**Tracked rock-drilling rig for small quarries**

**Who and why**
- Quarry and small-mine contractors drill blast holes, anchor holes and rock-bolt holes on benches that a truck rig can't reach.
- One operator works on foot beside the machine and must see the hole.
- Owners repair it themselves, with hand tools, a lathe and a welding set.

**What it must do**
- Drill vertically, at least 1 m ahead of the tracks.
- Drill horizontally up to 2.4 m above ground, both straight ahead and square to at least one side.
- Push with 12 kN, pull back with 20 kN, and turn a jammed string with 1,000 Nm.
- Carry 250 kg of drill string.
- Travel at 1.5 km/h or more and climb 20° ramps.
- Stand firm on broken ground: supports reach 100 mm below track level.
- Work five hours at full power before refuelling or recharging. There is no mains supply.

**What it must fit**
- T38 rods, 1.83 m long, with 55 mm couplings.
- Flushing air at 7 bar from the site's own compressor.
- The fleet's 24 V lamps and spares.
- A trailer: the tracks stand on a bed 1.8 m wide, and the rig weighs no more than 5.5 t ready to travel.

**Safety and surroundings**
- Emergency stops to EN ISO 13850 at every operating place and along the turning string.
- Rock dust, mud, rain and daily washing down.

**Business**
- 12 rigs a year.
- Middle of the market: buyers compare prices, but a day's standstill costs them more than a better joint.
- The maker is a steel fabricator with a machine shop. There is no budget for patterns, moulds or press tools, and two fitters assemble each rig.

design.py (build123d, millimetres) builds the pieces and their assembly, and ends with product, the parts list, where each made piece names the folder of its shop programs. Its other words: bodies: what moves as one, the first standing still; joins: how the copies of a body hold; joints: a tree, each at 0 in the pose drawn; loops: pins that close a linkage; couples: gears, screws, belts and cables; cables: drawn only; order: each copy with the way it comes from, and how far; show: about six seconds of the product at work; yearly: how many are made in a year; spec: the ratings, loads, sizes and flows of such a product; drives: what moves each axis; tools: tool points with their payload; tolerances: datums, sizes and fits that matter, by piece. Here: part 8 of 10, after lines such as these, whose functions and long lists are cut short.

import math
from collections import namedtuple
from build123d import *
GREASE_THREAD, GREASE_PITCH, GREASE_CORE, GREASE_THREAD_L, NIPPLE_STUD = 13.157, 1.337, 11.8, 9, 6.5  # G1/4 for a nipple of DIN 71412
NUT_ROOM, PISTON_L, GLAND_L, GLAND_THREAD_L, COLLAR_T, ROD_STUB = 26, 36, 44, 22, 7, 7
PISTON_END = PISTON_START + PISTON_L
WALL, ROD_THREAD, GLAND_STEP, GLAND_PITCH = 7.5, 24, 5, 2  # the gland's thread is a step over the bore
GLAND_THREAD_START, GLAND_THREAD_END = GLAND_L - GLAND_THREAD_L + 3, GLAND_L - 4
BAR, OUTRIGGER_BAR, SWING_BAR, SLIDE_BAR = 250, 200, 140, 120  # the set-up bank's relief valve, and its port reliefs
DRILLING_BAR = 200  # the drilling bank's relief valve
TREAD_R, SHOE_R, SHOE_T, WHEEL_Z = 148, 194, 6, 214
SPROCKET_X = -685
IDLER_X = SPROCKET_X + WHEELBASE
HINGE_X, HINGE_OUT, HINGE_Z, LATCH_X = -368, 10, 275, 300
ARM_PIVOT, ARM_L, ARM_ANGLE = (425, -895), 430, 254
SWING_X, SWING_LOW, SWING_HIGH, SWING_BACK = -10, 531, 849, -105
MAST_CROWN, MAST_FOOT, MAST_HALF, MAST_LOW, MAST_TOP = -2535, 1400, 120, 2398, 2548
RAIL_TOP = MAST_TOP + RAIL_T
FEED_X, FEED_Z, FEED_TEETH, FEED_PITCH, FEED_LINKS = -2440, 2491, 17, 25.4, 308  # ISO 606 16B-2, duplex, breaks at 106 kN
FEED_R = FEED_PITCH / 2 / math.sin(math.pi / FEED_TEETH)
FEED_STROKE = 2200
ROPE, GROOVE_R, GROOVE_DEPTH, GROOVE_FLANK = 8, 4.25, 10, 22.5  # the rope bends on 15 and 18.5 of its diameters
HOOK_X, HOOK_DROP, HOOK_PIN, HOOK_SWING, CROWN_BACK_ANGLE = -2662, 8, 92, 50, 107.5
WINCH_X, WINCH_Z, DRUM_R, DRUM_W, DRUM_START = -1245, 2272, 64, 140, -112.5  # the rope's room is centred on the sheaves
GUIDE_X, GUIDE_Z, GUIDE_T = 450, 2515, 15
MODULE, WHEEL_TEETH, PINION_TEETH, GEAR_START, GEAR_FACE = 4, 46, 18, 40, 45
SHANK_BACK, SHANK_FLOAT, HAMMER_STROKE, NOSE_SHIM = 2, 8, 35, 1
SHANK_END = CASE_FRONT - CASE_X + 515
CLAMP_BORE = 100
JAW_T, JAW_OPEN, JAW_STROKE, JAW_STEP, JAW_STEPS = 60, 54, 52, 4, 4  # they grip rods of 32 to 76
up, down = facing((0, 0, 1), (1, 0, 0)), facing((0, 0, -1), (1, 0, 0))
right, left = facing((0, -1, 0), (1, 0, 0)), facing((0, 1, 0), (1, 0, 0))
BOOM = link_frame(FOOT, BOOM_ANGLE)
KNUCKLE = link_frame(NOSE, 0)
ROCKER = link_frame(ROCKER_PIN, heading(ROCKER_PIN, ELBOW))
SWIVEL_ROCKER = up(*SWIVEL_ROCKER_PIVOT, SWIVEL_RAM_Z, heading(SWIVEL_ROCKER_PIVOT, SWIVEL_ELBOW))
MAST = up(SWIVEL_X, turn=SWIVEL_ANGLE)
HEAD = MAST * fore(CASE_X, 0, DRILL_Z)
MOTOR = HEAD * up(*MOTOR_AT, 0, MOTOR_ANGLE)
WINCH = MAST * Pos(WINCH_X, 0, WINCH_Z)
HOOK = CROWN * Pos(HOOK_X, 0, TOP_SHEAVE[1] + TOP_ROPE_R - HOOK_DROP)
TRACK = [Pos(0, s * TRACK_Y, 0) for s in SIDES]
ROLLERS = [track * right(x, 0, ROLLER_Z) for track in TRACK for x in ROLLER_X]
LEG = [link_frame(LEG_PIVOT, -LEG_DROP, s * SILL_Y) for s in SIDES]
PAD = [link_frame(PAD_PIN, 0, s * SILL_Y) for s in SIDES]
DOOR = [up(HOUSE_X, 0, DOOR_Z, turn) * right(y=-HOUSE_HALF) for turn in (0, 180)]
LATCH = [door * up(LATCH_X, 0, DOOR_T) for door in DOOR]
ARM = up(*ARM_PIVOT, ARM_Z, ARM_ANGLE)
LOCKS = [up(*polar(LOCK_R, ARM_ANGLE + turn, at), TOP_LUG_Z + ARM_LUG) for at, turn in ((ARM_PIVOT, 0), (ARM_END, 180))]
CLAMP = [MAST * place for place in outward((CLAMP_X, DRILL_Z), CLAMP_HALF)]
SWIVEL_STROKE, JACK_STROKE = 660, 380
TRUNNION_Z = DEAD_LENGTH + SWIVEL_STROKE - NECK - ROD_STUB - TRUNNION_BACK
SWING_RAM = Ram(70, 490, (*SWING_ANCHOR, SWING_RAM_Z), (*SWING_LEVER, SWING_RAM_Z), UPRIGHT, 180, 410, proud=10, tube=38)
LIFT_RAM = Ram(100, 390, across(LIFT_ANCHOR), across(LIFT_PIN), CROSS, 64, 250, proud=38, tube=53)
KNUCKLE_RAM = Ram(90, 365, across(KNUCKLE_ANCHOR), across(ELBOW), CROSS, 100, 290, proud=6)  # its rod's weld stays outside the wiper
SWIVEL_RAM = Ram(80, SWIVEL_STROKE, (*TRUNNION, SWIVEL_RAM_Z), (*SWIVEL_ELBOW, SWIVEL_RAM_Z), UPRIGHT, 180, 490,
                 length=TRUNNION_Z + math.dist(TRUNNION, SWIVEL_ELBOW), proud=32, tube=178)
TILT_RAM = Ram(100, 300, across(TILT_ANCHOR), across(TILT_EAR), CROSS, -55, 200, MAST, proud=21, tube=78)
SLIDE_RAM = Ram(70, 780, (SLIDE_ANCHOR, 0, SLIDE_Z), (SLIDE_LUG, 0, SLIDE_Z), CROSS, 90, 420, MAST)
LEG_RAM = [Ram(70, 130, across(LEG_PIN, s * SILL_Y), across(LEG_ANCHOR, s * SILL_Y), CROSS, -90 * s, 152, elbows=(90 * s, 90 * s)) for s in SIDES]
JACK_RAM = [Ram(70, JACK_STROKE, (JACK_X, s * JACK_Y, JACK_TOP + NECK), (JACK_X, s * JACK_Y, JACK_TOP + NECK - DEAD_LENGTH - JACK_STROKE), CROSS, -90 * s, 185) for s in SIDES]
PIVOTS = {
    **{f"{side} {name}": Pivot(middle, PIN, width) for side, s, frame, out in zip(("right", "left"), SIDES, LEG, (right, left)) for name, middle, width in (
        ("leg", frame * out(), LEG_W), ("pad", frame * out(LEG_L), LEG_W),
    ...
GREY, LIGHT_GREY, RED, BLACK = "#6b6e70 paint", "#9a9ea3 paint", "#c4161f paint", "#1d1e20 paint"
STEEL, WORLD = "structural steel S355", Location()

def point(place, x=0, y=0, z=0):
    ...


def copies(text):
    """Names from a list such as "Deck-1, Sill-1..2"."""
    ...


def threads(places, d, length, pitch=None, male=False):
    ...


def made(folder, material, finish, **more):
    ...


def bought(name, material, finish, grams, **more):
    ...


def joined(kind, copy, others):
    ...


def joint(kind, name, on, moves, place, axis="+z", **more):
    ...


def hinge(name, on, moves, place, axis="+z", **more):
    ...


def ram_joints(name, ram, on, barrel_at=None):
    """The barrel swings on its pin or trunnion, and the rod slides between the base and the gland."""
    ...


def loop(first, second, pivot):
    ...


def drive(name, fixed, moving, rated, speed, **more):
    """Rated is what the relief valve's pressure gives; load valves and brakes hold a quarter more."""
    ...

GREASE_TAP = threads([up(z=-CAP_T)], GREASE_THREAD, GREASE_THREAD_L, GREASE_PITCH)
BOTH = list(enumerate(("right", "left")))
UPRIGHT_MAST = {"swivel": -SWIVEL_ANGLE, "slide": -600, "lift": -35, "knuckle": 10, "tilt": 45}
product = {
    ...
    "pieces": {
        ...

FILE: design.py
        "Barrel 70x780": made("barrel_70x780", STEEL, RED, threads=threads([down(z=PISTON_END + SLIDE_RAM.stroke + GLAND_L)], SLIDE_RAM.bore + GLAND_STEP, GLAND_THREAD_L, GLAND_PITCH)),
        "Rod 40x780": made("rod_40x780", "alloy steel 42CrMo4", "chrome", threads=threads([up(z=-NUT_ROOM)], ROD_THREAD, NUT_ROOM + 3, male=True)),
        "Barrel 70x130": made("barrel_70x130", STEEL, RED, threads=threads([down(z=PISTON_END + LEG_RAM[0].stroke + GLAND_L)], LEG_RAM[0].bore + GLAND_STEP, GLAND_THREAD_L, GLAND_PITCH)),
        "Rod 40x130": made("rod_40x130", "alloy steel 42CrMo4", "chrome", threads=threads([up(z=-NUT_ROOM)], ROD_THREAD, NUT_ROOM + 3, male=True)),
        "Barrel 70x380": made("barrel_70x380", STEEL, RED, threads=threads([down(z=PISTON_END + JACK_RAM[0].stroke + GLAND_L)], JACK_RAM[0].bore + GLAND_STEP, GLAND_THREAD_L, GLAND_PITCH)),
        "Rod 40x380": made("rod_40x380", "alloy steel 42CrMo4", "chrome", threads=threads([up(z=-NUT_ROOM)], ROD_THREAD, NUT_ROOM + 3, male=True)),
        "Cylinder base 70": made("cylinder_base_70", STEEL, RED),
        "Piston 70": made("piston_70", "ductile iron", "steel"),
        "Piston seal 70": bought("compact double-acting piston seal 70 x 60 x 26 with back-up and guide rings, 400 bar", "rubber NBR", "black rubber", 33),
        "Gland 70": made("gland_70", "ductile iron", RED, threads=threads([up(z=GLAND_THREAD_START)], 70 + GLAND_STEP, GLAND_THREAD_END - GLAND_THREAD_START, GLAND_PITCH, male=True)),
        "Gland ring 70": bought("static O-ring seal 65 x 3 with back-up ring", "rubber NBR", "black rubber", 3.1),
        "Rod seal 40": bought("polyurethane U-cup rod seal 40 x 50 x 7, 400 bar", "TPU", "black rubber", 5.9),
        "Wiper 40": bought("snap-in rod wiper 40 x 48 x 5/8", "rubber NBR", "black rubber", 3.6),
        "Cylinder base 80": made("cylinder_base_80", STEEL, RED),
        "Piston 80": made("piston_80", "ductile iron", "steel"),
        "Piston seal 80": bought("compact double-acting piston seal 80 x 70 x 26 with back-up and guide rings, 400 bar", "rubber NBR", "black rubber", 38),
        "Gland 80": made("gland_80", "ductile iron", RED, threads=threads([up(z=GLAND_THREAD_START)], 80 + GLAND_STEP, GLAND_THREAD_END - GLAND_THREAD_START, GLAND_PITCH, male=True)),
        "Gland ring 80": bought("static O-ring seal 75 x 3 with back-up ring", "rubber NBR", "black rubber", 3.5),
        "Cylinder base 90": made("cylinder_base_90", STEEL, RED),
        "Piston 90": made("piston_90", "ductile iron", "steel"),
        "Piston seal 90": bought("compact double-acting piston seal 90 x 80 x 26 with back-up and guide rings, 400 bar", "rubber NBR", "black rubber", 43),
        "Gland 90": made("gland_90", "ductile iron", RED, threads=threads([up(z=GLAND_THREAD_START)], 90 + GLAND_STEP, GLAND_THREAD_END - GLAND_THREAD_START, GLAND_PITCH, male=True)),
        "Gland ring 90": bought("static O-ring seal 85 x 3 with back-up ring", "rubber NBR", "black rubber", 4.0),
        "Rod seal 50": bought("polyurethane U-cup rod seal 50 x 60 x 7, 400 bar", "TPU", "black rubber", 7.2),
        "Wiper 50": bought("snap-in rod wiper 50 x 58 x 5/8", "rubber NBR", "black rubber", 4.4),
        "Cylinder base 100": made("cylinder_base_100", STEEL, RED),
        "Piston 100": made("piston_100", "ductile iron", "steel"),
        "Piston seal 100": bought("compact double-acting piston seal 100 x 90 x 26 with back-up and guide rings, 400 bar", "rubber NBR", "black rubber", 48),
        "Gland 100": made("gland_100", "ductile iron", RED, threads=threads([up(z=GLAND_THREAD_START)], 100 + GLAND_STEP, GLAND_THREAD_END - GLAND_THREAD_START, GLAND_PITCH, male=True)),
        "Gland ring 100": bought("static O-ring seal 95 x 3 with back-up ring", "rubber NBR", "black rubber", 4.4),
        "Rod seal 56": bought("polyurethane U-cup rod seal 56 x 66 x 7, 400 bar", "TPU", "black rubber", 8),
        "Wiper 56": bought("snap-in rod wiper 56 x 64 x 5/8", "rubber NBR", "black rubber", 4.9),
        "Bush 40x50": bought("wrapped bronze bush 40 x 44 x 50 with grease pockets", "bronze", "bronze", 100),
        "Bush 60x50": bought("wrapped bronze bush 60 x 65 x 50 with grease pockets", "bronze", "bronze", 190),
        "Pin 30x84": made("pin_30x84", "alloy steel 42CrMo4", "zinc steel", threads=GREASE_TAP),
        "Pin 30x174": made("pin_30x174", "alloy steel 42CrMo4", "zinc steel"),
        "Pin cap 30": made("pin_cap_30", STEEL, RED),
        "Pin 40x92": made("pin_40x92", "alloy steel 42CrMo4", GREY, threads=GREASE_TAP),
        "Pin 40x134": made("pin_40x134", "alloy steel 42CrMo4", GREY, threads=GREASE_TAP),
        "Pin 40x174": made("pin_40x174", "alloy steel 42CrMo4", GREY, threads=GREASE_TAP),
        "Pin 40x210": made("pin_40x210", "alloy steel 42CrMo4", GREY, threads=GREASE_TAP),
        "Pin 40x242": made("pin_40x242", "alloy steel 42CrMo4", GREY, threads=GREASE_TAP),
        "Pin 40x284": made("pin_40x284", "alloy steel 42CrMo4", GREY, threads=GREASE_TAP),
        "Pin 40x300": made("pin_40x300", "alloy steel 42CrMo4", GREY, threads=GREASE_TAP),
        "Pin cap 40": made("pin_cap_40", STEEL, GREY),
        "Pin 60x190": made("pin_60x190", "alloy steel 42CrMo4", GREY, threads=GREASE_TAP),
        "Pin 60x242": made("pin_60x242", "alloy steel 42CrMo4", GREY, threads=GREASE_TAP),
        "Pin 60x284": made("pin_60x284", "alloy steel 42CrMo4", GREY, threads=GREASE_TAP),
        "Pin cap 60": made("pin_cap_60", STEEL, GREY),
        "Pin 80x300": made("pin_80x300", "alloy steel 42CrMo4", GREY, threads=GREASE_TAP),
        "Pin 80x375": made("pin_80x375", "alloy steel 42CrMo4", GREY, threads=GREASE_TAP),
        "Pin cap 80": made("pin_cap_80", STEEL, GREY),
        "Bush 40x20": bought("wrapped bronze bush 40 x 44 x 20 with grease pockets", "bronze", "bronze", 42),
        "Bush 80x80": bought("wrapped bronze bush 80 x 85 x 80 with grease pockets", "bronze", "bronze", 410),
        "Bush 30x30": bought("wrapped bronze bush 30 x 34 x 30 with grease pockets", "bronze", "bronze", 48),
        "Bush 60x60": bought("wrapped bronze bush 60 x 65 x 60 with grease pockets", "bronze", "bronze", 230),
        "Bush 60x20": bought("wrapped bronze bush 60 x 65 x 20 with grease pockets", "bronze", "bronze", 77),
        "Bush 60x30": bought("wrapped bronze bush 60 x 65 x 30 with grease pockets", "bronze", "bronze", 116),
        "Bush 40x40": bought("wrapped bronze bush 40 x 44 x 40 with grease hole and pockets", "bronze", "bronze", 84),
        "Grease nipple": bought("grease nipple DIN 71412 A, G1/4", "steel", "zinc steel", 12, threads=threads([down()], GREASE_THREAD, NIPPLE_STUD, GREASE_PITCH, male=True)),
        "Bolt M10x25": {"bought": "ISO4017 M10x25"},
        "Bolt M12x30": {"bought": "ISO4017 M12x30"},
        "Bolt M16x35": {"bought": "ISO4017 M16x35"},
        "Bolt M16x50": {"bought": "ISO4017 M16x50"},
        "Bolt M6x12": {"bought": "ISO4017 M6x12"},
        "Bolt M12x50": {"bought": "ISO4017 M12x50"},
        "Bolt M12x40": {"bought": "ISO4017 M12x40"},
        "Bolt M16x30": {"bought": "ISO4017 M16x30"},
        "Button screw M6x12": {"bought": "ISO7380 M6x12"},
        "Bolt M12x35": {"bought": "ISO4017 M12x35"},
        "Bolt M8x16": {"bought": "ISO4017 M8x16"},
        "Bolt M10x20": {"bought": "ISO4017 M10x20"},
        "Bolt M10x30": {"bought": "ISO4017 M10x30"},
        "Bolt M10x110": {"bought": "ISO4017 M10x110"},
        "Bolt M8x12": {"bought": "ISO4017 M8x12"},
        "Bolt M12x45": {"bought": "ISO4017 M12x45"},
        "Bolt M8x25": {"bought": "ISO4017 M8x25"},
        "Bolt M12x25": {"bought": "ISO4017 M12x25"},
        "Bolt M12x180": {"bought": "ISO4017 M12x180"},
        "Bolt M10x40": {"bought": "ISO4017 M10x40"},
        "Bolt M12x70": {"bought": "ISO4017 M12x70"},
        "Bolt M12x16": {"bought": "ISO4017 M12x16"},
    },
    "bodies": {
        "frame": [],
        "swing barrel": copies("Barrel 70x490-1, Cylinder base 70-1, Gland 70-1, Gland ring 70-1, Rod seal 40-1, Wiper 40-1, Cylinder eye-1, Bush 40x50-1, Port boss-1..2, Valve pad-1, "
            "Load valve-1, Port elbow-1..2"),
        "swing rod": copies("Rod 40x490-1, Piston 70-1, Piston seal 70-1, Cylinder eye-5, Bush 40x50-5, Piston O-ring-1, Piston nut-1, Swing stop tube-1"),
        "lift barrel": copies("Barrel 100x390-1, Cylinder base 100-1, Gland 100-1, Gland ring 100-1, Rod seal 56-1, Wiper 56-1, Heavy eye-1, Bush 60x50-1, Port boss-3..4, Valve pad-2, "
            "Load valve-2, Port elbow-3..4"),
        "lift rod": copies("Rod 56x390-1, Piston 100-1, Piston seal 100-1, Heavy eye-4, Bush 60x50-4, Piston O-ring-2, Piston nut-2, Lift stop tube-1"),
        "knuckle barrel": copies("Barrel 90x365-1, Cylinder base 90-1, Gland 90-1, Gland ring 90-1, Rod seal 50-1, Wiper 50-1, Heavy eye-2, Bush 60x50-2, Port boss-5..6, Valve pad-3, "
            "Load valve-3, Port elbow-5..6"),
        "knuckle rod": copies("Rod 50x365-1, Piston 90-1, Piston seal 90-1, Heavy eye-5, Bush 60x50-5, Piston O-ring-3, Piston nut-3"),
        "swivel barrel": copies("Barrel 80x660-1, Cylinder base 80-1, Gland 80-1, Gland ring 80-1, Rod seal 40-5, Wiper 40-5, Port boss-15..16, Valve pad-8, Load valve-8, Port elbow-15..16, "
            "Trunnion block-1, Trunnion pin-1..2, Bolt M12x45-41..42, Grease nipple-32..33"),
        "swivel rod": copies("Rod 40x660-1, Piston 80-1, Piston seal 80-1, Cylinder eye-9, Bush 40x50-9, Piston O-ring-8, Piston nut-8, Swivel stop tube-1"),
        "tilt barrel": copies("Barrel 100x300-1, Cylinder base 100-2, Gland 100-2, Gland ring 100-2, Rod seal 56-2, Wiper 56-2, Heavy eye-3, Bush 60x50-3, Port boss-7..8, Valve pad-4, "
            "Load valve-4, Port elbow-7..8"),
        "tilt rod": copies("Rod 56x300-1, Piston 100-2, Piston seal 100-2, Heavy eye-6, Bush 60x50-6, Piston O-ring-4, Piston nut-4, Tilt stop tube-1"),
        "slide barrel": copies("Barrel 70x780-1, Cylinder base 70-2, Gland 70-2, Gland ring 70-2, Rod seal 40-2, Wiper 40-2, Cylinder eye-2, Bush 40x50-2, Port boss-9..10, Valve pad-5, "
            "Load valve-5, Port elbow-9..10"),
        "slide rod": copies("Rod 40x780-1, Piston 70-2, Piston seal 70-2, Cylinder eye-6, Bush 40x50-6, Piston O-ring-5, Piston nut-5"),
        "right leg barrel": copies("Barrel 70x130-1, Cylinder base 70-3, Gland 70-3, Gland ring 70-3, Rod seal 40-3, Wiper 40-3, Cylinder eye-3, Bush 40x50-3, Port boss-11..12, Valve pad-6, "
            "Load valve-6, Port elbow-11..12"),
        "left leg barrel": copies("Barrel 70x130-2, Cylinder base 70-4, Gland 70-4, Gland ring 70-4, Rod seal 40-4, Wiper 40-4, Cylinder eye-4, Bush 40x50-4, Port boss-13..14, Valve pad-7, "
            "Load valve-7, Port elbow-13..14"),
        "right leg rod": copies("Rod 40x130-1, Piston 70-3, Piston seal 70-3, Cylinder eye-7, Bush 40x50-7, Piston O-ring-6, Piston nut-6"),
        "left leg rod": copies("Rod 40x130-2, Piston 70-4, Piston seal 70-4, Cylinder eye-8, Bush 40x50-8, Piston O-ring-7, Piston nut-7"),
        "right jack rod": copies("Rod 40x380-1, Piston 70-5, Piston seal 70-5, Piston O-ring-9, Piston nut-9, Jack foot-1"),
        "left jack rod": copies("Rod 40x380-2, Piston 70-6, Piston seal 70-6, Piston O-ring-10, Piston nut-10, Jack foot-2"),
        "mast": copies("Pin 30x84-1..2, Pin cap 30-3..4, Bolt M10x25-3..4, Pin 40x92-5, Pin 40x242-3, Pin cap 40-17..18, Bolt M12x30-17..18, Bolt M12x30-23..26, Mast bottom-1, "
            "Mast side-1..2, Idler boss-1..2, Feed bearing boss-1, Feed drive pad-1, Mast top-1, Mast rail-1..2, Mast crown end-1, Mast foot end-1, Carriage stop-1..4, Slide lug-1..2, "
            "Rear trip bracket-1, Front trip bracket-1, Feed bearing outer-1, Feed drive-1, Bolt M10x20-13..17, Feed chain-1, Trip spring-1, Trip switch-1, Nut M10-1..2, Crown flange-1, "
            "Crown cheek-1..2, Crown back-1, Stop tie-1, Hook stop-1..2, Crown rib-1..2, Lamp bracket-1, Crown lamp-1, Winch frame-1, Bolt M12x25-1..4, Hose tray-1, Tray arm-1..2, "
            "Hose carrier-1, Bolt M8x25-5..6, Nut M8-1..2, Clamp base-1, Clamp wall-1..2, Clamp side-1..2, Clamp gusset-1..2, Foot plate-1, Clamp cylinder-1..2, Bolt M12x35-3..16, "
                       "Clamp valve-1..2, Banjo bolt-5..8, Rod guide-1, Bolt M10x30-1..4, Bolt M10x110-1..6, "
            "Chain guide-1..4, Rope keeper-1, Grease nipple-28..31"),
        "desk": copies("Pin 30x174-2, Pin cap 30-2, Bolt M10x25-2, Desk pan-1, Desk shell-1, Desk end-1..2, Desk lug-1, Desk top lug-1, Desk hood-1, Hood end-1..2, Desk rail-1, "
            "Desk rail bar-1, Desk stay-1..2, Rivet nut-28..31, Gauge case-3..6, Gauge dial-3..6, Stop button-3, Panel nut-15..21, Drilling valve bank-1, Bolt M8x16-5..8, Lever plate-1, "
            "Button screw M6x12-27..30, Friction washer-3..4, Desk spine-1, Control knob-3..4, Disc spring-2, Rivet nut-32..41, Desk cover-1..2, Button screw M6x12-37..46"),
        "right leg": copies("Pin 40x92-1, Pin cap 40-4, Bolt M12x30-4, Leg web-1, Leg side-1..2, Bush 40x20-1..4, Leg tube-1..2, Grease nipple-4"),
        "left leg": copies("Pin 40x92-2, Pin cap 40-8, Bolt M12x30-8, Leg web-2, Leg side-3..4, Bush 40x20-5..8, Leg tube-3..4, Grease nipple-8"),
        "swing bracket": copies("Pin 40x92-4, Pin cap 40-10, Bolt M12x30-10, Pin 60x242-1..2, Pin cap 60-1..2, Bolt M16x35-1..2, Swing sleeve-1, Swing rib-1..2, Swing web-1..2, "
            "Swing cheek-1..2, Cheek boss-1..2, Lever web-1, Swing lever-1..2, Bush 80x80-1..2, Grease nipple-11..13"),
        "right pad": copies("Pin 40x134-2, Pin cap 40-2, Bolt M12x30-2, Pad sole-1, Pad ear-1..2, Grease nipple-2"),
        "left pad": copies("Pin 40x134-5, Pin cap 40-6, Bolt M12x30-6, Pad sole-2, Pad ear-3..4, Grease nipple-6"),
        "swivel link": copies("Pin 40x174-1, Pin cap 40-14, Bolt M12x30-14, Swivel link tube-1, Swivel link-1..2, Bush 40x50-16..17, Grease nipple-22"),
        "knuckle": copies("Pin 40x210-1, Pin 40x242-2, Pin cap 40-12..13, Bolt M12x30-12..13, Pin 60x242-3, Pin cap 60-4, Bolt M16x35-4, Housing plate-1..2, Knuckle cheek-1..2, "
            "Knuckle front-1, Housing wall-1, Housing web-1, Swivel sleeve-1, Hose eye-2, Bush 80x80-3..4, Bush 60x20-1..2, Grease nipple-15, Grease nipple-19, Grease nipple-21"),
        "rocker": copies("Pin 40x242-1, Pin cap 40-11, Bolt M12x30-11, Pin 60x242-4, Pin cap 60-6, Bolt M16x35-6, Rocker tie-1, Rocker-1..2, Grease nipple-17..18"),
        "cradle": copies("Pin 40x284-1, Pin cap 40-16, Bolt M12x30-16, Pin 60x284-1..2, Pin cap 60-7, Pin cap 60-9, Bolt M16x35-7, Bolt M16x35-9, Cradle top-1, Cradle side-1..2, "
            "Cradle rib-1..12, Tilt boss-1..2, Cradle boss-1..2, Hose eye-4, Slide strip-1..2, Slide spacer-1..2, Slide shim-1..2, Slide retainer-1..2, Bolt M12x45-9..36, "
            "Slide side pad-1..4, Grease nipple-24, Grease nipple-26..27"),
        "turret": copies("Pin 40x300-1, Pin cap 40-15, Bolt M12x30-15, Pin 60x242-5, Pin cap 60-8, Bolt M16x35-8, Bolt M16x35-11, Pin 80x300-1, Pin cap 80-2, Turret back-1, "
            "Turret plate-1..2, Turret cheek-1..2, Turret tube-1, Cheek boss-3..4, Hose eye-3, Bush 60x60-5..6, Thrust ring-2..3, Grease nipple-20, Grease nipple-23, Grease nipple-25"),
        "boom": copies("Pin 60x190-1..2, Pin cap 60-3, Pin cap 60-5, Bolt M16x35-3, Bolt M16x35-5, Boom side-1..2, Boom web-1..2, Boom tube-1..2, Rocker tube-1, Boom boss-1..4, Hose eye-1, "
            "Bush 60x60-1..4, Bush 40x50-10..11, Grease nipple-14, Grease nipple-16"),
        "right door": copies("Door-1, Hinge strap-1..2, Latch housing-1, Panel nut-1"),
        "left door": copies("Cooler door-1, Door seal-1, Hinge strap-3..4, Latch housing-2, Panel nut-2"),
        "right latch": copies("Latch handle-1, Latch cam-1, Bolt M6x12-1"),
        "left latch": copies("Latch handle-2, Latch cam-2, Bolt M6x12-2"),
        "right sprocket": copies("Final drive hub-1, Track sprocket-1, Bolt M12x50-1..12"),
        "left sprocket": copies("Final drive hub-2, Track sprocket-2, Bolt M12x50-13..24"),
        "right idler": copies("Idler wheel-1"),
        "left idler": copies("Idler wheel-2"),
        "roller 1": copies("Roller shell-1"),
        "roller 2": copies("Roller shell-2"),
        "roller 3": copies("Roller shell-3"),
        "roller 4": copies("Roller shell-4"),
        "roller 5": copies("Roller shell-5"),
        "roller 6": copies("Roller shell-6"),
        "roller 7": copies("Roller shell-7"),
        "roller 8": copies("Roller shell-8"),
        "console arm": copies("Arm sleeve-1..2, Arm side-1..2, Arm flange-1..2, Bush 30x30-1..4"),
        "link": copies("Link tube-1, Link plate-1..2, Link spacer-1..2, Bush 40x50-12..13, Bush 60x30-1..4, Grease nipple-34..35"),
        "swivel rocker": copies("Swivel rocker tube-1, Swivel rocker-1..2, Bush 40x50-14..15, Bush 40x40-1..2, Grease nipple-36..37"),
        "feed sprocket": copies("Feed bearing inner-1, Feed spacer-1, Feed sprocket-1, Feed drive shaft-1"),
        "feed idler": copies("Feed idler-1, Bush 40x50-18"),
        "top sheave": copies("Top sheave-1, Bush 30x30-5..6"),
        "lower sheave": copies("Lower sheave-1, Bush 30x30-7..8"),
        "drum": copies("Winch drum-1"),
        "hook": copies("Hook weight-1"),
        "hook eye": copies("Hook-1"),
        "carriage": copies("Carriage plate-1, Chain anchor-1..2, Guide plate-1..2, Guide box-1..2, Shelf foot-1, Shelf arm-1, Carrier shelf-1, Spindle seal-1..2, Wear pad-1..2, Pad sleeve-1..6, Button screw M6x12-31..36, "
            "Rear case cover-1, Rotation motor-1, Bolt M12x40-29..30, Spindle cup-1..2, Case dowel-1..4, Gear case-1, Front case cover-1, Bolt M12x180-1..6, Hammer body-1, "
            "Bolt M12x45-37..40, Accumulator-1, Nose shim-1, Nose-1, Bolt M10x40-1..4, Flushing head-1, Carriage spacer-1..2, Carriage shim-1..2, Bolt M12x70-1..8, Carriage retainer-1..2, "
            "Nut M12-1..8, Bolt M12x16-1..4, Bolt M8x25-7..8, Nut M8-3..4, Carriage side pad-1..4, Head sole-1, Head dowel-1..2, Bolt M16x35-12..17, Bolt M16x50-1..2, Guide bush-1, "
            "Pinion bearing-1"),
        "pinion": copies("Rotation motor shaft-1, Pinion-1"),
        "spindle": copies("Spindle gear-1, Spindle cone-1..2, Driver-1, Thrust sleeve-1"),
        "hammer piston": copies("Hammer piston-1"),
        "shank": copies("Shank-1"),
        "near jaw": copies("Clamp piston-1, Jaw-1, Jaw screw-1"),
        "far jaw": copies("Clamp piston-2, Jaw-2, Jaw screw-2"),
        "arm lock": copies("Lock pin-1"),
        "desk lock": copies("Lock pin-2"),
    },
    # Welds are MAG fillets; a barrel is butt-welded to its base through the whole wall, and a rod is bevelled, preheated and groove-welded to its eye all round.
        # Pins, bushes and bearings go in after welding, boring and painting.
    # Hexagon bolts are class 10.9; they, the piston nuts and the glands go in with threadlocker, which is not listed as a join
    "joins": [
        *joined("weld", "Track frame side-1", "Track frame roof-1"),
        *joined("weld", "Track frame side-2", "Track frame roof-1"),
        *joined("weld", "Track bulkhead-1", "Track frame side-1..2"),
        *joined("weld", "Chain slide-1", "Track frame roof-1"),
        *joined("weld", "Drive plate-1", "Track frame side-2"),
        *joined("weld", "Track frame side-2", "Axle beam-1..2"),
        *joined("weld", "Drive plate-1", "Axle beam-1"),
        *joined("weld", "Track frame side-3", "Track frame roof-2"),
        *joined("weld", "Track frame side-4", "Track frame roof-2"),
        *joined("weld", "Track bulkhead-2", "Track frame side-3..4"),
        *joined("weld", "Chain slide-2", "Track frame roof-2"),
        *joined("weld", "Drive plate-2", "Track frame side-3"),
        *joined("weld", "Track frame side-3", "Axle beam-1..2"),
        *joined("weld", "Drive plate-2", "Axle beam-1"),
        *joined("weld", "Drive gusset-1", "Drive plate-2, Axle beam-1, Drive rib-1"),
        *joined("weld", "Drive gusset-2", "Drive plate-1, Axle beam-1, Drive rib-2"),
        *joined("weld", "Drive plate-1", "Drive rib-2, Drive tie-2"),
        *joined("weld", "Drive plate-2", "Drive rib-1, Drive tie-1"),
        *joined("weld", "Drive tie-1", "Sill-2"),
        *joined("weld", "Drive tie-2", "Sill-1"),
        *joined("weld", "Sill-1", "Axle beam-1..2"),
        *joined("weld", "Sill-2", "Axle beam-1..2"),
        *joined("weld", "Sill end-1", "Sill-1"),
        *joined("weld", "Sill end-2", "Sill-2"),
        *joined("weld", "Leg bracket-1", "Sill end-1"),
        *joined("weld", "Leg bracket-2", "Sill end-1"),
        *joined("weld", "Leg bracket-3", "Sill end-2"),
        *joined("weld", "Leg bracket-4", "Sill end-2"),
        *joined("weld", "Cross tube-1", "Leg bracket-2..3"),
        *joined("weld", "Deck bearer-1", "Sill-1..2"),
        *joined("weld", "Sill-1", "Bearer packer-1, Bearer packer-3, Bearer packer-5, Bearer packer-7"),
        *joined("weld", "Sill-2", "Bearer packer-2, Bearer packer-4, Bearer packer-6"),
        *joined("weld", "Cross bar-1", "Bearer packer-1..2"),
        *joined("weld", "Cross bar-2", "Bearer packer-3..4"),
        *joined("weld", "Fender bearer-1", "Bearer packer-5"),
        *joined("weld", "Fender bearer-2", "Bearer packer-6"),
        *joined("weld", "Fender bearer-3", "Bearer packer-7"),
        *joined("weld", "Post back-1", "Sill-1..2, Cross bar-2"),
        *joined("weld", "Post sole-1", "Sill-1..2, Post back-1, Axle beam-2"),
        *joined("weld", "Post lug-1", "Post back-1"),
        *joined("weld", "Post lug-2", "Post back-1"),
        *joined("weld", "Post rib-1", "Post back-1, Post sole-1, Post lug-1..2"),
        *joined("weld", "Post rib-2", "Post back-1, Post sole-1, Post lug-1..2"),
        *joined("weld", "Jack shelf-1", "Deck bearer-1"),
        *joined("weld", "Jack shelf-2", "Deck bearer-1"),
        *joined("weld", "Deck-1", "Deck bearer-1, Cross bar-1..2, Fender bearer-1..2, Post back-1, Hose duct-1"),
        *joined("weld", "Deck edge-1", "Deck-1"),
        *joined("weld", "Deck edge-2", "Deck-1"),
        *joined("weld", "Anchor web-1", "Deck-1"),
        *joined("weld", "Anchor lug-1", "Anchor web-1"),
        *joined("weld", "Anchor lug-2", "Anchor web-1"),
        *joined("weld", "Anchor gusset-1", "Anchor web-1, Anchor lug-1..2, Deck-1, Deck bearer-1"),
        *joined("weld", "Anchor gusset-2", "Anchor web-1, Anchor lug-1..2, Deck-1, Deck bearer-1"),
        *joined("weld", "Arm web-1", "Deck-1, Fender bearer-1, Fender bearer-3"),
        *joined("weld", "Arm lug-1", "Arm web-1"),
        *joined("weld", "Post foot-1", "Arm web-1"),
        *joined("weld", "Console post-1", "Post foot-1"),
        *joined("weld", "Post cap-1", "Console post-1"),
        *joined("weld", "House floor-1", "Sill-1..2"),
        *joined("weld", "House post-1", "House floor-1"),
        *joined("weld", "House post-2", "House floor-1"),
        *joined("weld", "House post-3", "House floor-1"),
        *joined("weld", "House post-4", "House floor-1"),
        *joined("weld", "Roof rail-1", "House post-1..2"),
        *joined("weld", "Roof rail-2", "House post-3..4"),
        *joined("weld", "Latch keeper-1", "House post-3"),
        *joined("weld", "Latch keeper-2", "House post-2"),
        *joined("weld", "Battery stop-1", "House floor-1"),
        *joined("weld", "Battery stop-2", "House floor-1"),
        *joined("weld", "House belly-1", "Sill-1..2"),
        *joined("weld", "House front-1", "Jack shelf-1..2, Deck-1, House floor-1, House post-3..4, Roof rail-2, House belly-1"),
        *joined("weld", "House rear-1", "House floor-1, House post-1..2, Roof rail-1"),
        *joined("weld", "House side-1", "House floor-1, House post-1, House post-3, House belly-1, House front-1, House rear-1"),
        *joined("weld", "House side-2", "House floor-1, House post-2, House post-4, House belly-1, House front-1, House rear-1"),
        *joined("weld", "Hinge leaf-1", "House side-1"),
        *joined("weld", "Hinge strap-1", "Door-1"),
        *joined("weld", "Hinge leaf-2", "House side-1"),
        *joined("weld", "Hinge strap-2", "Door-1"),
        *joined("weld", "Hinge leaf-3", "House side-2"),
        *joined("weld", "Hinge strap-3", "Cooler door-1"),
        *joined("weld", "Hinge leaf-4", "House side-2"),
        *joined("weld", "Hinge strap-4", "Cooler door-1"),
        *joined("glue", "Door seal-1", "Cooler door-1"),
        *joined("weld", "Air duct-2", "Air duct-1"),
        *joined("weld", "Air duct top-1", "Air duct-1..2"),
        *joined("weld", "Leg side-1", "Leg web-1, Leg tube-1..2"),
        *joined("weld", "Leg side-2", "Leg web-1, Leg tube-1..2"),
        *joined("press", "Bush 40x20-1", "Leg side-2"),
        *joined("press", "Bush 40x20-2", "Leg side-1"),
        *joined("press", "Bush 40x20-3", "Leg side-2"),
        *joined("press", "Bush 40x20-4", "Leg side-1"),
        *joined("weld", "Leg side-3", "Leg web-2, Leg tube-3..4"),
        *joined("weld", "Leg side-4", "Leg web-2, Leg tube-3..4"),
        *joined("press", "Bush 40x20-5", "Leg side-4"),
        *joined("press", "Bush 40x20-6", "Leg side-3"),
        *joined("press", "Bush 40x20-7", "Leg side-4"),
        *joined("press", "Bush 40x20-8", "Leg side-3"),
        *joined("weld", "Pad ear-1", "Pad sole-1"),
        *joined("weld", "Pad ear-2", "Pad sole-1"),
        *joined("weld", "Pad ear-3", "Pad sole-2"),
        *joined("weld", "Pad ear-4", "Pad sole-2"),
        *joined("weld", "Cylinder base 70-3", "Barrel 70x130-1"),
        *joined("weld", "Port boss-11", "Barrel 70x130-1"),
        *joined("weld", "Port boss-12", "Barrel 70x130-1"),
        *joined("weld", "Valve pad-6", "Barrel 70x130-1"),
        *joined("weld", "Cylinder eye-3", "Cylinder base 70-3"),
        *joined("press", "Bush 40x50-3", "Cylinder eye-3"),
        *joined("weld", "Cylinder eye-7", "Rod 40x130-1"),
        *joined("press", "Bush 40x50-7", "Cylinder eye-7"),
        *joined("weld", "Cylinder base 70-4", "Barrel 70x130-2"),
        *joined("weld", "Port boss-13", "Barrel 70x130-2"),
        *joined("weld", "Port boss-14", "Barrel 70x130-2"),
        *joined("weld", "Valve pad-7", "Barrel 70x130-2"),
        *joined("weld", "Cylinder eye-4", "Cylinder base 70-4"),
        *joined("press", "Bush 40x50-4", "Cylinder eye-4"),
        *joined("weld", "Cylinder eye-8", "Rod 40x130-2"),
        *joined("press", "Bush 40x50-8", "Cylinder eye-8"),
        *joined("crimp", "Rivet nut-1", "House front-1"),
        *joined("crimp", "Rivet nut-2", "House front-1"),
        *joined("crimp", "Rivet nut-3", "House front-1"),
        *joined("crimp", "Rivet nut-4", "House front-1"),
        *joined("crimp", "Rivet nut-5", "House front-1"),
        *joined("crimp", "Rivet nut-6", "House front-1"),
        *joined("crimp", "Rivet nut-7", "House front-1"),
        *joined("crimp", "Rivet nut-8", "Roof rail-1"),
        *joined("crimp", "Rivet nut-9", "Roof rail-1"),
        *joined("crimp", "Rivet nut-10", "Roof rail-1"),
        *joined("crimp", "Rivet nut-11", "Roof rail-1"),
        *joined("crimp", "Rivet nut-12", "Roof rail-2"),
        *joined("crimp", "Rivet nut-13", "Roof rail-2"),
        *joined("crimp", "Rivet nut-14", "Roof rail-2"),
        *joined("crimp", "Rivet nut-15", "Roof rail-2"),
        *joined("weld", "Cabinet end-1", "Cabinet shell-1"),
        *joined("weld", "Cabinet lid end-1", "Cabinet shell-1"),
        *joined("weld", "Cabinet back-1", "Cabinet shell-1, Cabinet end-1, Cabinet lid end-1"),
        *joined("crimp", "Rivet nut-16", "Cabinet back-1"),
        *joined("crimp", "Rivet nut-17", "Cabinet back-1"),
        *joined("crimp", "Rivet nut-18", "Cabinet back-1"),
        *joined("crimp", "Rivet nut-19", "Cabinet back-1"),
        *joined("crimp", "Rivet nut-20", "Cabinet lid end-1"),
        *joined("crimp", "Rivet nut-21", "Cabinet lid end-1"),
        *joined("crimp", "Rivet nut-22", "Cabinet lid end-1"),
        *joined("crimp", "Rivet nut-23", "Cabinet lid end-1"),
        *joined("clamp", "Battery fuse-1", "Battery-1"),
        *joined("weld", "Mast rest-1", "Roof-1"),
        *joined("weld", "Jack flange-1", "Barrel 70x380-1"),
        *joined("weld", "Cylinder base 70-5", "Barrel 70x380-1"),
        *joined("weld", "Port boss-17", "Barrel 70x380-1"),
        *joined("weld", "Port boss-18", "Barrel 70x380-1"),
        *joined("weld", "Valve pad-9", "Barrel 70x380-1"),
        *joined("weld", "Jack foot-1", "Rod 40x380-1"),
        *joined("weld", "Jack flange-2", "Barrel 70x380-2"),
        *joined("weld", "Cylinder base 70-6", "Barrel 70x380-2"),
        *joined("weld", "Port boss-19", "Barrel 70x380-2"),
        *joined("weld", "Port boss-20", "Barrel 70x380-2"),
        *joined("weld", "Valve pad-10", "Barrel 70x380-2"),
        *joined("weld", "Jack foot-2", "Rod 40x380-2"),
        *joined("weld", "Swing rib-1", "Swing sleeve-1"),
        *joined("weld", "Swing rib-2", "Swing sleeve-1"),
        *joined("weld", "Swing web-1", "Swing sleeve-1"),
        *joined("weld", "Swing web-2", "Swing sleeve-1"),
        *joined("weld", "Swing cheek-1", "Swing rib-1..2, Swing web-1..2"),
        *joined("weld", "Swing cheek-2", "Swing rib-1..2, Swing web-1..2"),
        *joined("weld", "Cheek boss-1", "Swing cheek-1"),
        *joined("weld", "Cheek boss-2", "Swing cheek-2"),
        *joined("weld", "Swing lever-1", "Lever web-1"),
        *joined("weld", "Swing lever-2", "Lever web-1"),
        *joined("weld", "Swing lever-1", "Swing cheek-1"),
        *joined("weld", "Swing lever-2", "Swing cheek-1"),
        *joined("press", "Bush 80x80-1", "Swing sleeve-1"),
        *joined("press", "Bush 80x80-2", "Swing sleeve-1"),
        *joined("weld", "Cylinder base 100-1", "Barrel 100x390-1"),
        *joined("weld", "Port boss-3", "Barrel 100x390-1"),
        *joined("weld", "Port boss-4", "Barrel 100x390-1"),
        *joined("weld", "Valve pad-2", "Barrel 100x390-1"),
        *joined("weld", "Heavy eye-1", "Cylinder base 100-1"),
        *joined("press", "Bush 60x50-1", "Heavy eye-1"),
        *joined("weld", "Heavy eye-4", "Rod 56x390-1"),
        *joined("press", "Lift stop tube-1", "Rod 56x390-1"),
        *joined("press", "Bush 60x50-4", "Heavy eye-4"),
        *joined("weld", "Cylinder base 70-1", "Barrel 70x490-1"),
        *joined("weld", "Port boss-1", "Barrel 70x490-1"),
        *joined("weld", "Port boss-2", "Barrel 70x490-1"),
        *joined("weld", "Valve pad-1", "Barrel 70x490-1"),
        *joined("weld", "Cylinder eye-1", "Cylinder base 70-1"),
        *joined("press", "Bush 40x50-1", "Cylinder eye-1"),
        *joined("weld", "Cylinder eye-5", "Rod 40x490-1"),
        *joined("press", "Swing stop tube-1", "Rod 40x490-1"),
        *joined("press", "Bush 40x50-5", "Cylinder eye-5"),
        *joined("weld", "Tank back-1", "Tank floor-1"),
        *joined("weld", "Suction socket-1", "Tank back-1"),
        *joined("weld", "Filler neck-1", "Tank back-1"),
        *joined("weld", "Valve pad-11", "Tank back-1"),
        *joined("weld", "Tank divider-1", "Tank floor-1, Tank back-1"),
        *joined("weld", "Tank baffle-1", "Tank floor-1, Tank back-1"),
        *joined("weld", "Tank floor-1", "Valve pad-12..13"),
        *joined("weld", "Tank top-1", "Tank floor-1, Tank back-1, Tank divider-1, Hand hole ring-1"),
        *joined("weld", "Tank side-1", "Tank floor-1, Tank back-1, Tank top-1, Valve pad-14..15"),
        *joined("weld", "Fuel side-1", "Tank floor-1, Tank back-1, Tank top-1, Valve pad-16..17"),
        *joined("weld", "Filler neck-2", "Tank top-1"),
        *joined("weld", "Fuel bend-1", "Fuel side-1, Filler neck-3"),
        *joined("weld", "Console pad-1", "Tank side-1"),
        *joined("weld", "Console rear end-1", "Console shell-1"),
        *joined("weld", "Console front end-1", "Console shell-1"),
        *joined("weld", "Console back-1", "Console shell-1, Console rear end-1, Console front end-1"),
        *joined("weld", "Console rail-1", "Console rear end-1, Console front end-1"),
        *joined("weld", "Console rail-2", "Console rear end-1, Console front end-1"),
        *joined("weld", "Rail bar-1", "Console rail-1..2"),
        *joined("weld", "Rail bar-2", "Console rail-1..2"),
        *joined("crimp", "Rivet nut-24", "Console shell-1"),
        *joined("crimp", "Rivet nut-25", "Console shell-1"),
        *joined("crimp", "Rivet nut-26", "Console shell-1"),
        *joined("crimp", "Rivet nut-27", "Console shell-1"),
        *joined("weld", "Arm side-1", "Arm sleeve-1..2"),
        *joined("weld", "Arm side-2", "Arm sleeve-1..2"),
        *joined("weld", "Arm flange-1", "Arm sleeve-1..2, Arm side-1..2"),
        *joined("weld", "Arm flange-2", "Arm sleeve-1..2, Arm side-1..2"),
        *joined("press", "Bush 30x30-1", "Arm sleeve-1"),
        *joined("press", "Bush 30x30-2", "Arm sleeve-1"),
        *joined("press", "Bush 30x30-3", "Arm sleeve-2"),
        *joined("press", "Bush 30x30-4", "Arm sleeve-2"),
        *joined("weld", "Desk shell-1", "Desk pan-1"),
        *joined("weld", "Desk end-1", "Desk pan-1, Desk shell-1"),
        *joined("weld", "Desk end-2", "Desk pan-1, Desk shell-1"),
        *joined("weld", "Desk lug-1", "Desk pan-1"),
        *joined("weld", "Desk top lug-1", "Desk pan-1"),
        *joined("weld", "Desk spine-1", "Desk pan-1, Desk shell-1, Desk lug-1, Desk top lug-1"),
        *joined("weld", "Desk hood-1", "Desk shell-1"),
        *joined("weld", "Hood end-1", "Desk shell-1, Desk hood-1"),
        *joined("weld", "Hood end-2", "Desk shell-1, Desk hood-1"),
        *joined("weld", "Desk rail-1", "Desk end-1..2"),
        *joined("weld", "Desk rail bar-1", "Desk rail-1"),
        *joined("weld", "Desk stay-1", "Desk shell-1, Desk rail-1"),
        *joined("weld", "Desk stay-2", "Desk shell-1, Desk rail-1"),
        *joined("crimp", "Rivet nut-28", "Desk shell-1"),
        *joined("crimp", "Rivet nut-29", "Desk shell-1"),
        *joined("crimp", "Rivet nut-30", "Desk shell-1"),
        *joined("crimp", "Rivet nut-31", "Desk shell-1"),
        *joined("crimp", "Desk end-1", "Rivet nut-32..36"),
        *joined("crimp", "Desk end-2", "Rivet nut-37..41"),
        *joined("weld", "Boom web-1", "Boom side-1"),
        *joined("weld", "Boom web-2", "Boom side-1"),
        *joined("weld", "Boom tube-1", "Boom side-1"),
        *joined("weld", "Boom tube-2", "Boom side-1"),
        *joined("weld", "Rocker tube-1", "Boom side-1"),
        *joined("weld", "Boom side-2", "Boom web-1..2, Boom tube-1..2, Rocker tube-1"),
        *joined("weld", "Boom boss-1", "Boom side-2"),

        *joined("weld", "Boom boss-2", "Boom side-1"),
        *joined("weld", "Boom boss-3", "Boom side-2"),
        *joined("weld", "Boom boss-4", "Boom side-1"),
        *joined("weld", "Hose eye-1", "Boom side-1"),
        *joined("press", "Bush 60x60-1", "Boom tube-1"),
        *joined("press", "Bush 60x60-2", "Boom tube-1"),
        *joined("press", "Bush 60x60-3", "Boom tube-2"),
        *joined("press", "Bush 60x60-4", "Boom tube-2"),
        *joined("press", "Bush 40x50-10", "Rocker tube-1"),
        *joined("press", "Bush 40x50-11", "Rocker tube-1"),
        *joined("weld", "Rocker-1", "Rocker tie-1"),
        *joined("weld", "Rocker-2", "Rocker tie-1"),
        *joined("weld", "Knuckle cheek-1", "Housing plate-1"),
        *joined("weld", "Knuckle cheek-2", "Housing plate-1"),
        *joined("weld", "Knuckle front-1", "Housing plate-1, Knuckle cheek-1..2"),
        *joined("weld", "Housing wall-1", "Housing plate-1"),
        *joined("weld", "Housing web-1", "Housing plate-1..2, Housing wall-1"),
        *joined("weld", "Swivel sleeve-1", "Housing plate-1"),
        *joined("weld", "Housing plate-2", "Housing wall-1, Swivel sleeve-1"),
        *joined("weld", "Hose eye-2", "Knuckle cheek-2"),
        *joined("press", "Bush 80x80-3", "Swivel sleeve-1"),
        *joined("press", "Bush 80x80-4", "Swivel sleeve-1"),
        *joined("press", "Bush 60x20-1", "Housing plate-1"),
        *joined("press", "Bush 60x20-2", "Housing plate-2"),
        *joined("weld", "Link plate-1", "Link tube-1"),
        *joined("weld", "Link plate-2", "Link tube-1"),
        *joined("weld", "Link spacer-1", "Link plate-1"),
        *joined("weld", "Link spacer-2", "Link plate-2"),
        *joined("press", "Bush 40x50-12", "Link tube-1"),
        *joined("press", "Bush 40x50-13", "Link tube-1"),
        *joined("press", "Bush 60x30-1", "Link spacer-1"),
        *joined("press", "Bush 60x30-2", "Link spacer-2"),
        *joined("press", "Bush 60x30-3", "Link plate-1"),
        *joined("press", "Bush 60x30-4", "Link plate-2"),
        *joined("weld", "Cylinder base 90-1", "Barrel 90x365-1"),
        *joined("weld", "Port boss-5", "Barrel 90x365-1"),
        *joined("weld", "Port boss-6", "Barrel 90x365-1"),
        *joined("weld", "Valve pad-3", "Barrel 90x365-1"),
        *joined("weld", "Heavy eye-2", "Cylinder base 90-1"),
        *joined("press", "Bush 60x50-2", "Heavy eye-2"),
        *joined("weld", "Heavy eye-5", "Rod 50x365-1"),
        *joined("press", "Bush 60x50-5", "Heavy eye-5"),
        *joined("weld", "Swivel rocker-1", "Swivel rocker tube-1"),
        *joined("weld", "Swivel rocker-2", "Swivel rocker tube-1"),
        *joined("press", "Bush 40x50-14", "Swivel rocker tube-1"),
        *joined("press", "Bush 40x50-15", "Swivel rocker tube-1"),
        *joined("press", "Bush 40x40-1", "Swivel rocker-1"),
        *joined("press", "Bush 40x40-2", "Swivel rocker-2"),
        *joined("weld", "Trunnion block-1", "Barrel 80x660-1"),
        *joined("weld", "Cylinder base 80-1", "Barrel 80x660-1"),
        *joined("weld", "Port boss-15", "Barrel 80x660-1"),
        *joined("weld", "Port boss-16", "Barrel 80x660-1"),
        *joined("weld", "Valve pad-8", "Barrel 80x660-1"),
        *joined("weld", "Cylinder eye-9", "Rod 40x660-1"),
        *joined("press", "Swivel stop tube-1", "Rod 40x660-1"),
        *joined("press", "Bush 40x50-9", "Cylinder eye-9"),
        *joined("weld", "Turret plate-1", "Turret back-1"),
        *joined("weld", "Turret plate-2", "Turret back-1"),
        *joined("weld", "Turret cheek-1", "Turret plate-2"),
        *joined("weld", "Turret cheek-2", "Turret plate-2"),
        *joined("weld", "Turret tube-1", "Turret cheek-1..2"),
        *joined("weld", "Cheek boss-3", "Turret cheek-1"),
        *joined("weld", "Cheek boss-4", "Turret cheek-2"),
        *joined("weld", "Hose eye-3", "Turret back-1"),
        *joined("press", "Bush 60x60-5", "Turret tube-1"),
        *joined("press", "Bush 60x60-6", "Turret tube-1"),
        *joined("weld", "Swivel link-1", "Swivel link tube-1"),
        *joined("weld", "Swivel link-2", "Swivel link tube-1"),
        *joined("press", "Bush 40x50-16", "Swivel link tube-1"),
        *joined("press", "Bush 40x50-17", "Swivel link tube-1"),
        *joined("weld", "Cylinder base 100-2", "Barrel 100x300-1"),
        *joined("weld", "Port boss-7", "Barrel 100x300-1"),
        *joined("weld", "Port boss-8", "Barrel 100x300-1"),
        *joined("weld", "Valve pad-4", "Barrel 100x300-1"),
        *joined("weld", "Heavy eye-3", "Cylinder base 100-2"),
        *joined("press", "Bush 60x50-3", "Heavy eye-3"),
        *joined("weld", "Heavy eye-6", "Rod 56x300-1"),
        *joined("press", "Tilt stop tube-1", "Rod 56x300-1"),
        *joined("press", "Bush 60x50-6", "Heavy eye-6"),
        *joined("weld", "Cradle side-1", "Cradle top-1"),
        *joined("weld", "Cradle side-2", "Cradle top-1"),
        *joined("weld", "Cradle rib-1", "Cradle top-1, Cradle side-1"),
        *joined("weld", "Cradle rib-2", "Cradle top-1, Cradle side-2"),
        *joined("weld", "Cradle rib-3", "Cradle top-1, Cradle side-1"),
        *joined("weld", "Cradle rib-4", "Cradle top-1, Cradle side-2"),
        *joined("weld", "Cradle rib-5", "Cradle top-1, Cradle side-1"),
        *joined("weld", "Cradle rib-6", "Cradle top-1, Cradle side-2"),
        *joined("weld", "Cradle rib-7", "Cradle top-1, Cradle side-1"),
        *joined("weld", "Cradle rib-8", "Cradle top-1, Cradle side-2"),
        *joined("weld", "Cradle rib-9", "Cradle top-1, Cradle side-1"),
        *joined("weld", "Cradle rib-10", "Cradle top-1, Cradle side-2"),
        *joined("weld", "Cradle rib-11", "Cradle top-1, Cradle side-1"),
        *joined("weld", "Cradle rib-12", "Cradle top-1, Cradle side-2"),
        *joined("weld", "Tilt boss-1", "Cradle side-1"),
        *joined("weld", "Tilt boss-2", "Cradle side-2"),
        *joined("weld", "Cradle boss-1", "Cradle side-1"),
        *joined("weld", "Cradle boss-2", "Cradle side-2"),
        *joined("weld", "Hose eye-4", "Cradle side-2"),
        *joined("weld", "Cylinder base 70-2", "Barrel 70x780-1"),
        *joined("weld", "Port boss-9", "Barrel 70x780-1"),
        *joined("weld", "Port boss-10", "Barrel 70x780-1"),
        *joined("weld", "Valve pad-5", "Barrel 70x780-1"),
        *joined("weld", "Cylinder eye-2", "Cylinder base 70-2"),
        *joined("press", "Bush 40x50-2", "Cylinder eye-2"),
        *joined("weld", "Cylinder eye-6", "Rod 40x780-1"),
        *joined("press", "Bush 40x50-6", "Cylinder eye-6"),
        *joined("weld", "Mast side-1", "Mast bottom-1"),
        *joined("weld", "Mast side-2", "Mast bottom-1"),
        *joined("weld", "Idler boss-1", "Mast side-1"),
        *joined("weld", "Idler boss-2", "Mast side-2"),
        *joined("weld", "Feed bearing boss-1", "Mast side-1"),
        *joined("weld", "Feed drive pad-1", "Mast side-2"),
        *joined("weld", "Mast top-1", "Mast side-1..2"),
        *joined("weld", "Mast bottom-1", "Chain guide-1..2"),
        *joined("weld", "Mast top-1", "Chain guide-3..4"),
        *joined("weld", "Mast rail-1", "Mast side-2, Mast top-1"),
        *joined("weld", "Mast rail-2", "Mast side-1, Mast top-1"),
        *joined("weld", "Mast crown end-1", "Mast bottom-1, Mast side-1..2"),
        *joined("weld", "Mast foot end-1", "Mast bottom-1, Mast side-1..2, Mast top-1, Mast rail-1..2"),
        *joined("weld", "Carriage stop-1", "Mast rail-1"),
        *joined("weld", "Carriage stop-2", "Mast rail-2"),
        *joined("weld", "Carriage stop-3", "Mast rail-1"),
        *joined("weld", "Carriage stop-4", "Mast rail-2"),
        *joined("weld", "Slide lug-1", "Mast bottom-1"),
        *joined("weld", "Slide lug-2", "Mast bottom-1"),
        *joined("weld", "Rear trip bracket-1", "Mast side-1"),
        *joined("weld", "Front trip bracket-1", "Mast side-1"),
        *joined("press", "Feed bearing outer-1", "Feed bearing boss-1"),
        *joined("press", "Bush 40x50-18", "Feed idler-1"),
        *joined("weld", "Crown cheek-1", "Crown flange-1"),
        *joined("weld", "Crown back-1", "Crown cheek-1"),
        *joined("weld", "Hook stop-1", "Stop tie-1"),
        *joined("weld", "Hook stop-2", "Stop tie-1"),
        *joined("weld", "Hook stop-2", "Crown cheek-1"),
        *joined("weld", "Crown cheek-2", "Crown flange-1, Crown back-1, Hook stop-1"),
        *joined("weld", "Crown rib-1", "Crown flange-1, Crown cheek-1"),
        *joined("weld", "Crown rib-2", "Crown flange-1, Crown cheek-2"),
        *joined("weld", "Rope keeper-1", "Crown cheek-1..2"),
        *joined("press", "Bush 30x30-5", "Top sheave-1"),
        *joined("press", "Bush 30x30-6", "Top sheave-1"),
        *joined("press", "Bush 30x30-7", "Lower sheave-1"),
        *joined("press", "Bush 30x30-8", "Lower sheave-1"),
        *joined("weld", "Tray arm-1", "Hose tray-1"),
        *joined("weld", "Tray arm-2", "Hose tray-1"),
        *joined("weld", "Carriage plate-1", "Chain anchor-1..2"),
        *joined("weld", "Guide plate-1", "Carriage plate-1"),
        *joined("weld", "Guide plate-2", "Carriage plate-1"),
        *joined("weld", "Guide box-1", "Guide plate-1"),
        *joined("weld", "Guide box-2", "Guide plate-2"),
        *joined("weld", "Shelf foot-1", "Carriage plate-1, Shelf arm-1"),
        *joined("weld", "Carrier shelf-1", "Shelf arm-1"),
        *joined("press", "Spindle cone-1", "Spindle gear-1"),
        *joined("press", "Spindle cone-2", "Spindle gear-1"),
        *joined("press", "Spindle gear-1", "Driver-1, Thrust sleeve-1"),
        *joined("press", "Pinion-1", "Rotation motor shaft-1"),
        *joined("press", "Pinion bearing-1", "Front case cover-1"),
        *joined("press", "Guide bush-1", "Nose-1"),
        *joined("press", "Spindle seal-1", "Hammer body-1"),
        *joined("press", "Spindle seal-2", "Nose-1"),
        *joined("weld", "Head sole-1", "Gear case-1"),
        *joined("press", "Carriage plate-1", "Head dowel-1..2"),
        *joined("press", "Case dowel-1", "Rear case cover-1"),
        *joined("press", "Case dowel-2", "Rear case cover-1"),
        *joined("press", "Case dowel-3", "Gear case-1"),
        *joined("press", "Case dowel-4", "Gear case-1"),
        *joined("weld", "Clamp wall-1", "Clamp base-1"),
        *joined("weld", "Clamp wall-2", "Clamp base-1"),
        *joined("weld", "Clamp side-1", "Clamp base-1, Clamp wall-1..2"),
        *joined("weld", "Clamp side-2", "Clamp base-1, Clamp wall-1..2"),
        *joined("weld", "Clamp gusset-1", "Clamp base-1, Clamp wall-1"),
        *joined("weld", "Clamp gusset-2", "Clamp base-1, Clamp wall-1"),
        *joined("weld", "Foot plate-1", "Clamp base-1"),
    ],
    "joints": [
        *[hinge(f"{side} track", "frame", f"{side} sprocket", TRACK[k] * left(SPROCKET_X, 0, WHEEL_Z)) for k, side in BOTH],
        *[hinge(f"{side} idler", "frame", f"{side} idler", TRACK[k] * left(IDLER_X, 0, WHEEL_Z)) for k, side in BOTH],
        *[hinge(f"roller {k}", "frame", f"roller {k}", place) for k, place in enumerate(ROLLERS, 1)],
        *[joint("slide", f"{side} jack", "frame", f"{side} jack rod", JACK_RAM[k].piston, range=[0, JACK_STROKE]) for k, side in BOTH],
        *[hinge(f"{side} leg", "frame", f"{side} leg", LEG[k] * right()) for k, side in BOTH],  # the cylinder's stroke lowers it 28 and lifts it 22 degrees
        *[hinge(f"{side} pad", f"{side} leg", f"{side} pad", PAD[k] * right(), range=[-18.5, 169], holds_by="load") for k, side in BOTH],
        *[each for k, side in BOTH for each in ram_joints(f"{side} leg", LEG_RAM[k], f"{side} leg")],
        *[hinge(f"{side} door", "frame", f"{side} door", DOOR[k] * Pos(HINGE_X, 0, HINGE_OUT), "-y", range=[0, 96], after={f"{side} latch": 90},
                holds_by=[f"Hinge leaf-{2 * k + 1}", f"Hinge strap-{2 * k + 1}"]) for k, side in BOTH],  # 12 Nm keeps it open on a slope of 20 degrees
        *[hinge(f"{side} latch", f"{side} door", f"{side} latch", LATCH[k], holds_by=[f"Latch housing-{k + 1}", f"Latch handle-{k + 1}"]) for k, side in BOTH],  # it stops inside after a quarter turn
        hinge("console arm", "frame", "console arm", ARM, range=[-33.5, 101], holds_by=["Friction washer-1", "Arm sleeve-1"]),
        hinge("desk", "console arm", "desk", ARM * up(ARM_L), range=[-65.5, 118], holds_by=["Friction washer-3", "Arm sleeve-2"]),
        *[joint("slide", name, on_body, name, place, range=[0, 40], loose=True) for name, on_body, place in zip(("arm lock", "desk lock"), ("frame", "desk"), LOCKS)],
        hinge("swing", "frame", "swing bracket", up(SWING_X, 0, SWING_LOW), range=[-22, 22]),
        *ram_joints("swing", SWING_RAM, "frame"),
        hinge("lift", "swing bracket", "boom", BOOM * right(), range=[-72, 8]),
        *ram_joints("lift", LIFT_RAM, "swing bracket"),
        hinge("knuckle", "boom", "knuckle", KNUCKLE * left(), range=[-54, 59]),
        hinge("rocker", "boom", "rocker", ROCKER * left()),
        hinge("link", "rocker", "link", PIVOTS["elbow"].middle),
        *ram_joints("knuckle", KNUCKLE_RAM, "boom"),
        hinge("swivel", "knuckle", "turret", PIVOTS["swivel"].middle, range=[-130, 6]),
        hinge("swivel rocker", "knuckle", "swivel rocker", SWIVEL_ROCKER),
        hinge("swivel link", "swivel rocker", "swivel link", PIVOTS["swivel elbow"].middle),
        *ram_joints("swivel", SWIVEL_RAM, "knuckle", SWIVEL_RAM.base * Pos(0, 0, TRUNNION_Z)),
        hinge("tilt", "turret", "cradle", PIVOTS["tilt"].middle, "-z", range=[-3, 50]),
        *ram_joints("tilt", TILT_RAM, "turret"),
        joint("slide", "slide", "cradle", "mast", MAST * Pos(0, 0, MAST_LOW), "+x", range=[SLIDE_RAM.out - SLIDE_RAM.stroke, SLIDE_RAM.out]),
        *ram_joints("slide", SLIDE_RAM, "cradle"),
        joint("slide", "feed", "mast", "carriage", MAST * Pos(GUIDE_X, 0, RAIL_TOP), "+x", range=[-FEED_STROKE, 0]),
        hinge("feed sprocket", "mast", "feed sprocket", MAST * left(FEED_X, 0, FEED_Z)),
        hinge("feed idler", "mast", "feed idler", PIVOTS["feed idler"].middle, "-z"),
        hinge("spindle", "carriage", "spindle", HEAD),
        joint("slide", "shank", "spindle", "shank", HEAD, range=[-SHANK_BACK, SHANK_FLOAT], after={"hammer": -HAMMER_STROKE}, holds_by="load"),
        hinge("pinion", "carriage", "pinion", MOTOR),
        joint("slide", "hammer", "carriage", "hammer piston", HEAD, range=[-HAMMER_STROKE, 0]),
        *[joint("slide", f"{side} jaw", "mast", f"{side} jaw", CLAMP[k], "-z", range=[0, JAW_STROKE]) for k, side in enumerate(("near", "far"))],
        hinge("winch", "mast", "drum", WINCH * left()),
        *[hinge(name, "mast", name, PIVOTS[name].middle) for name in ("top sheave", "lower sheave")],
        joint("cord", "hook", "mast", "hook", HOOK * Pos(0, 0, HOOK_DROP), "-z", range=[0, 2200], after=UPRIGHT_MAST),  # beside the mast; the drum holds 25 m
        hinge("hook eye", "hook", "hook eye", HOOK * Pos(0, 0, -HOOK_PIN), "+y", slack=True),
    ],
    "loops": [
        *[loop(f"{side} leg rod", "frame", f"{side} leg anchor") for _, side in BOTH],
        loop("swing rod", "swing bracket", "swing lever"),
        loop("lift rod", "boom", "lift ear"),
        loop("link", "knuckle", "link"),
        loop("knuckle rod", "rocker", "elbow"),
        loop("swivel link", "turret", "swivel link"),
        loop("swivel rod", "swivel link", "swivel elbow"),
        loop("tilt rod", "cradle", "tilt ear"),
        loop("slide rod", "mast", "slide lug"),
    ],
    "couples": [
        *[{"follows": f"{side} idler", "drive": f"{side} track", "between": [f"Idler wheel-{k + 1}", f"Track sprocket-{k + 1}"], "belt": f"Track chain-{k + 1}"} for k, side in BOTH],
        {"follows": "feed sprocket", "drive": "feed", "ratio": math.degrees(1 / FEED_R), "between": ["Feed sprocket-1", "Chain anchor-1"]},
        {"follows": "feed idler", "drive": "feed sprocket", "between": ["Feed idler-1", "Feed sprocket-1"], "belt": "Feed chain-1"},
        {"follows": "pinion", "drive": "spindle", "ratio": -WHEEL_TEETH / PINION_TEETH, "between": ["Pinion-1", "Spindle gear-1"]},
        {"follows": "hook", "drive": "winch", "ratio": math.radians(DRUM_R + ROPE / 2), "drum": "Winch drum-1"},
    ],
    "drives": [
        *[drive(f"{side} track", f"Final drive motor-{k + 1}", f"Final drive hub-{k + 1}", 4800, 168, brake=True) for k, side in BOTH],
        *[drive(f"{side} jack", f"Barrel 70x380-{k + 1}", f"Rod 40x380-{k + 1}", JACK_RAM[k].push(OUTRIGGER_BAR), 80, brake=True) for k, side in BOTH],
        *[drive(f"{side} leg rod", f"Barrel 70x130-{k + 1}", f"Rod 40x130-{k + 1}", LEG_RAM[k].push(OUTRIGGER_BAR), 40, brake=True) for k, side in BOTH],
        # A cylinder's lever changes over the range, in metres: swing 0.50 to 0.65, lift 0.19 to 0.26, knuckle 0.13 to 0.21, swivel 0.15 to 0.23, tilt 0.12 to 0.29.
        # Swivel and tilt are rated at their shortest lever, the others at one from the middle of the range, each on the side that lifts.
        # With the knuckle within 20 degrees of its end, a loaded mast has to be balanced first with slide and feed.
        drive("swing", "Barrel 70x490-1", "Rod 40x490-1", 0.59 * SWING_RAM.pull(SWING_BAR), 6, brake=True),
        drive("lift", "Barrel 100x390-1", "Rod 56x390-1", 0.24 * LIFT_RAM.push(), 5, brake=True),
        drive("knuckle", "Barrel 90x365-1", "Rod 50x365-1", 0.2 * KNUCKLE_RAM.pull(), 6, brake=True),
        drive("swivel", "Barrel 80x660-1", "Rod 40x660-1", 0.147 * SWIVEL_RAM.pull(), 6, brake=True),
        drive("tilt", "Barrel 100x300-1", "Rod 56x300-1", 0.124 * TILT_RAM.push(), 5, brake=True),
        drive("slide", "Barrel 70x780-1", "Rod 40x780-1", SLIDE_RAM.pull(SLIDE_BAR), 100, brake=True),
        drive("feed", "Feed drive-1", "Feed drive shaft-1", 1700 / FEED_R * 1000, 250, brake=True),  # pulling back; the regulator lets it feed down with 2 to 14 kN
        drive("spindle", "Rotation motor-1", "Rotation motor shaft-1", 465 * WHEEL_TEETH / PINION_TEETH * 0.95, 780),
        drive("hammer", "Hammer body-1", "Hammer piston-1", 15000, 10000),
        *[drive(f"{side} jaw", f"Clamp cylinder-{k + 1}", f"Clamp piston-{k + 1}", math.pi / 4 * CLAMP_BORE**2 * DRILLING_BAR / 10, 40) for k, side in enumerate(("near", "far"))],
        drive("winch", "Winch frame-1", "Winch drum-1", 8 * (DRUM_R + ROPE / 2), 300, brake=True),
    ],
    "tools": [{"on": "Shank-1", "at": point(HEAD, z=SHANK_END), "payload_kg": 250}],
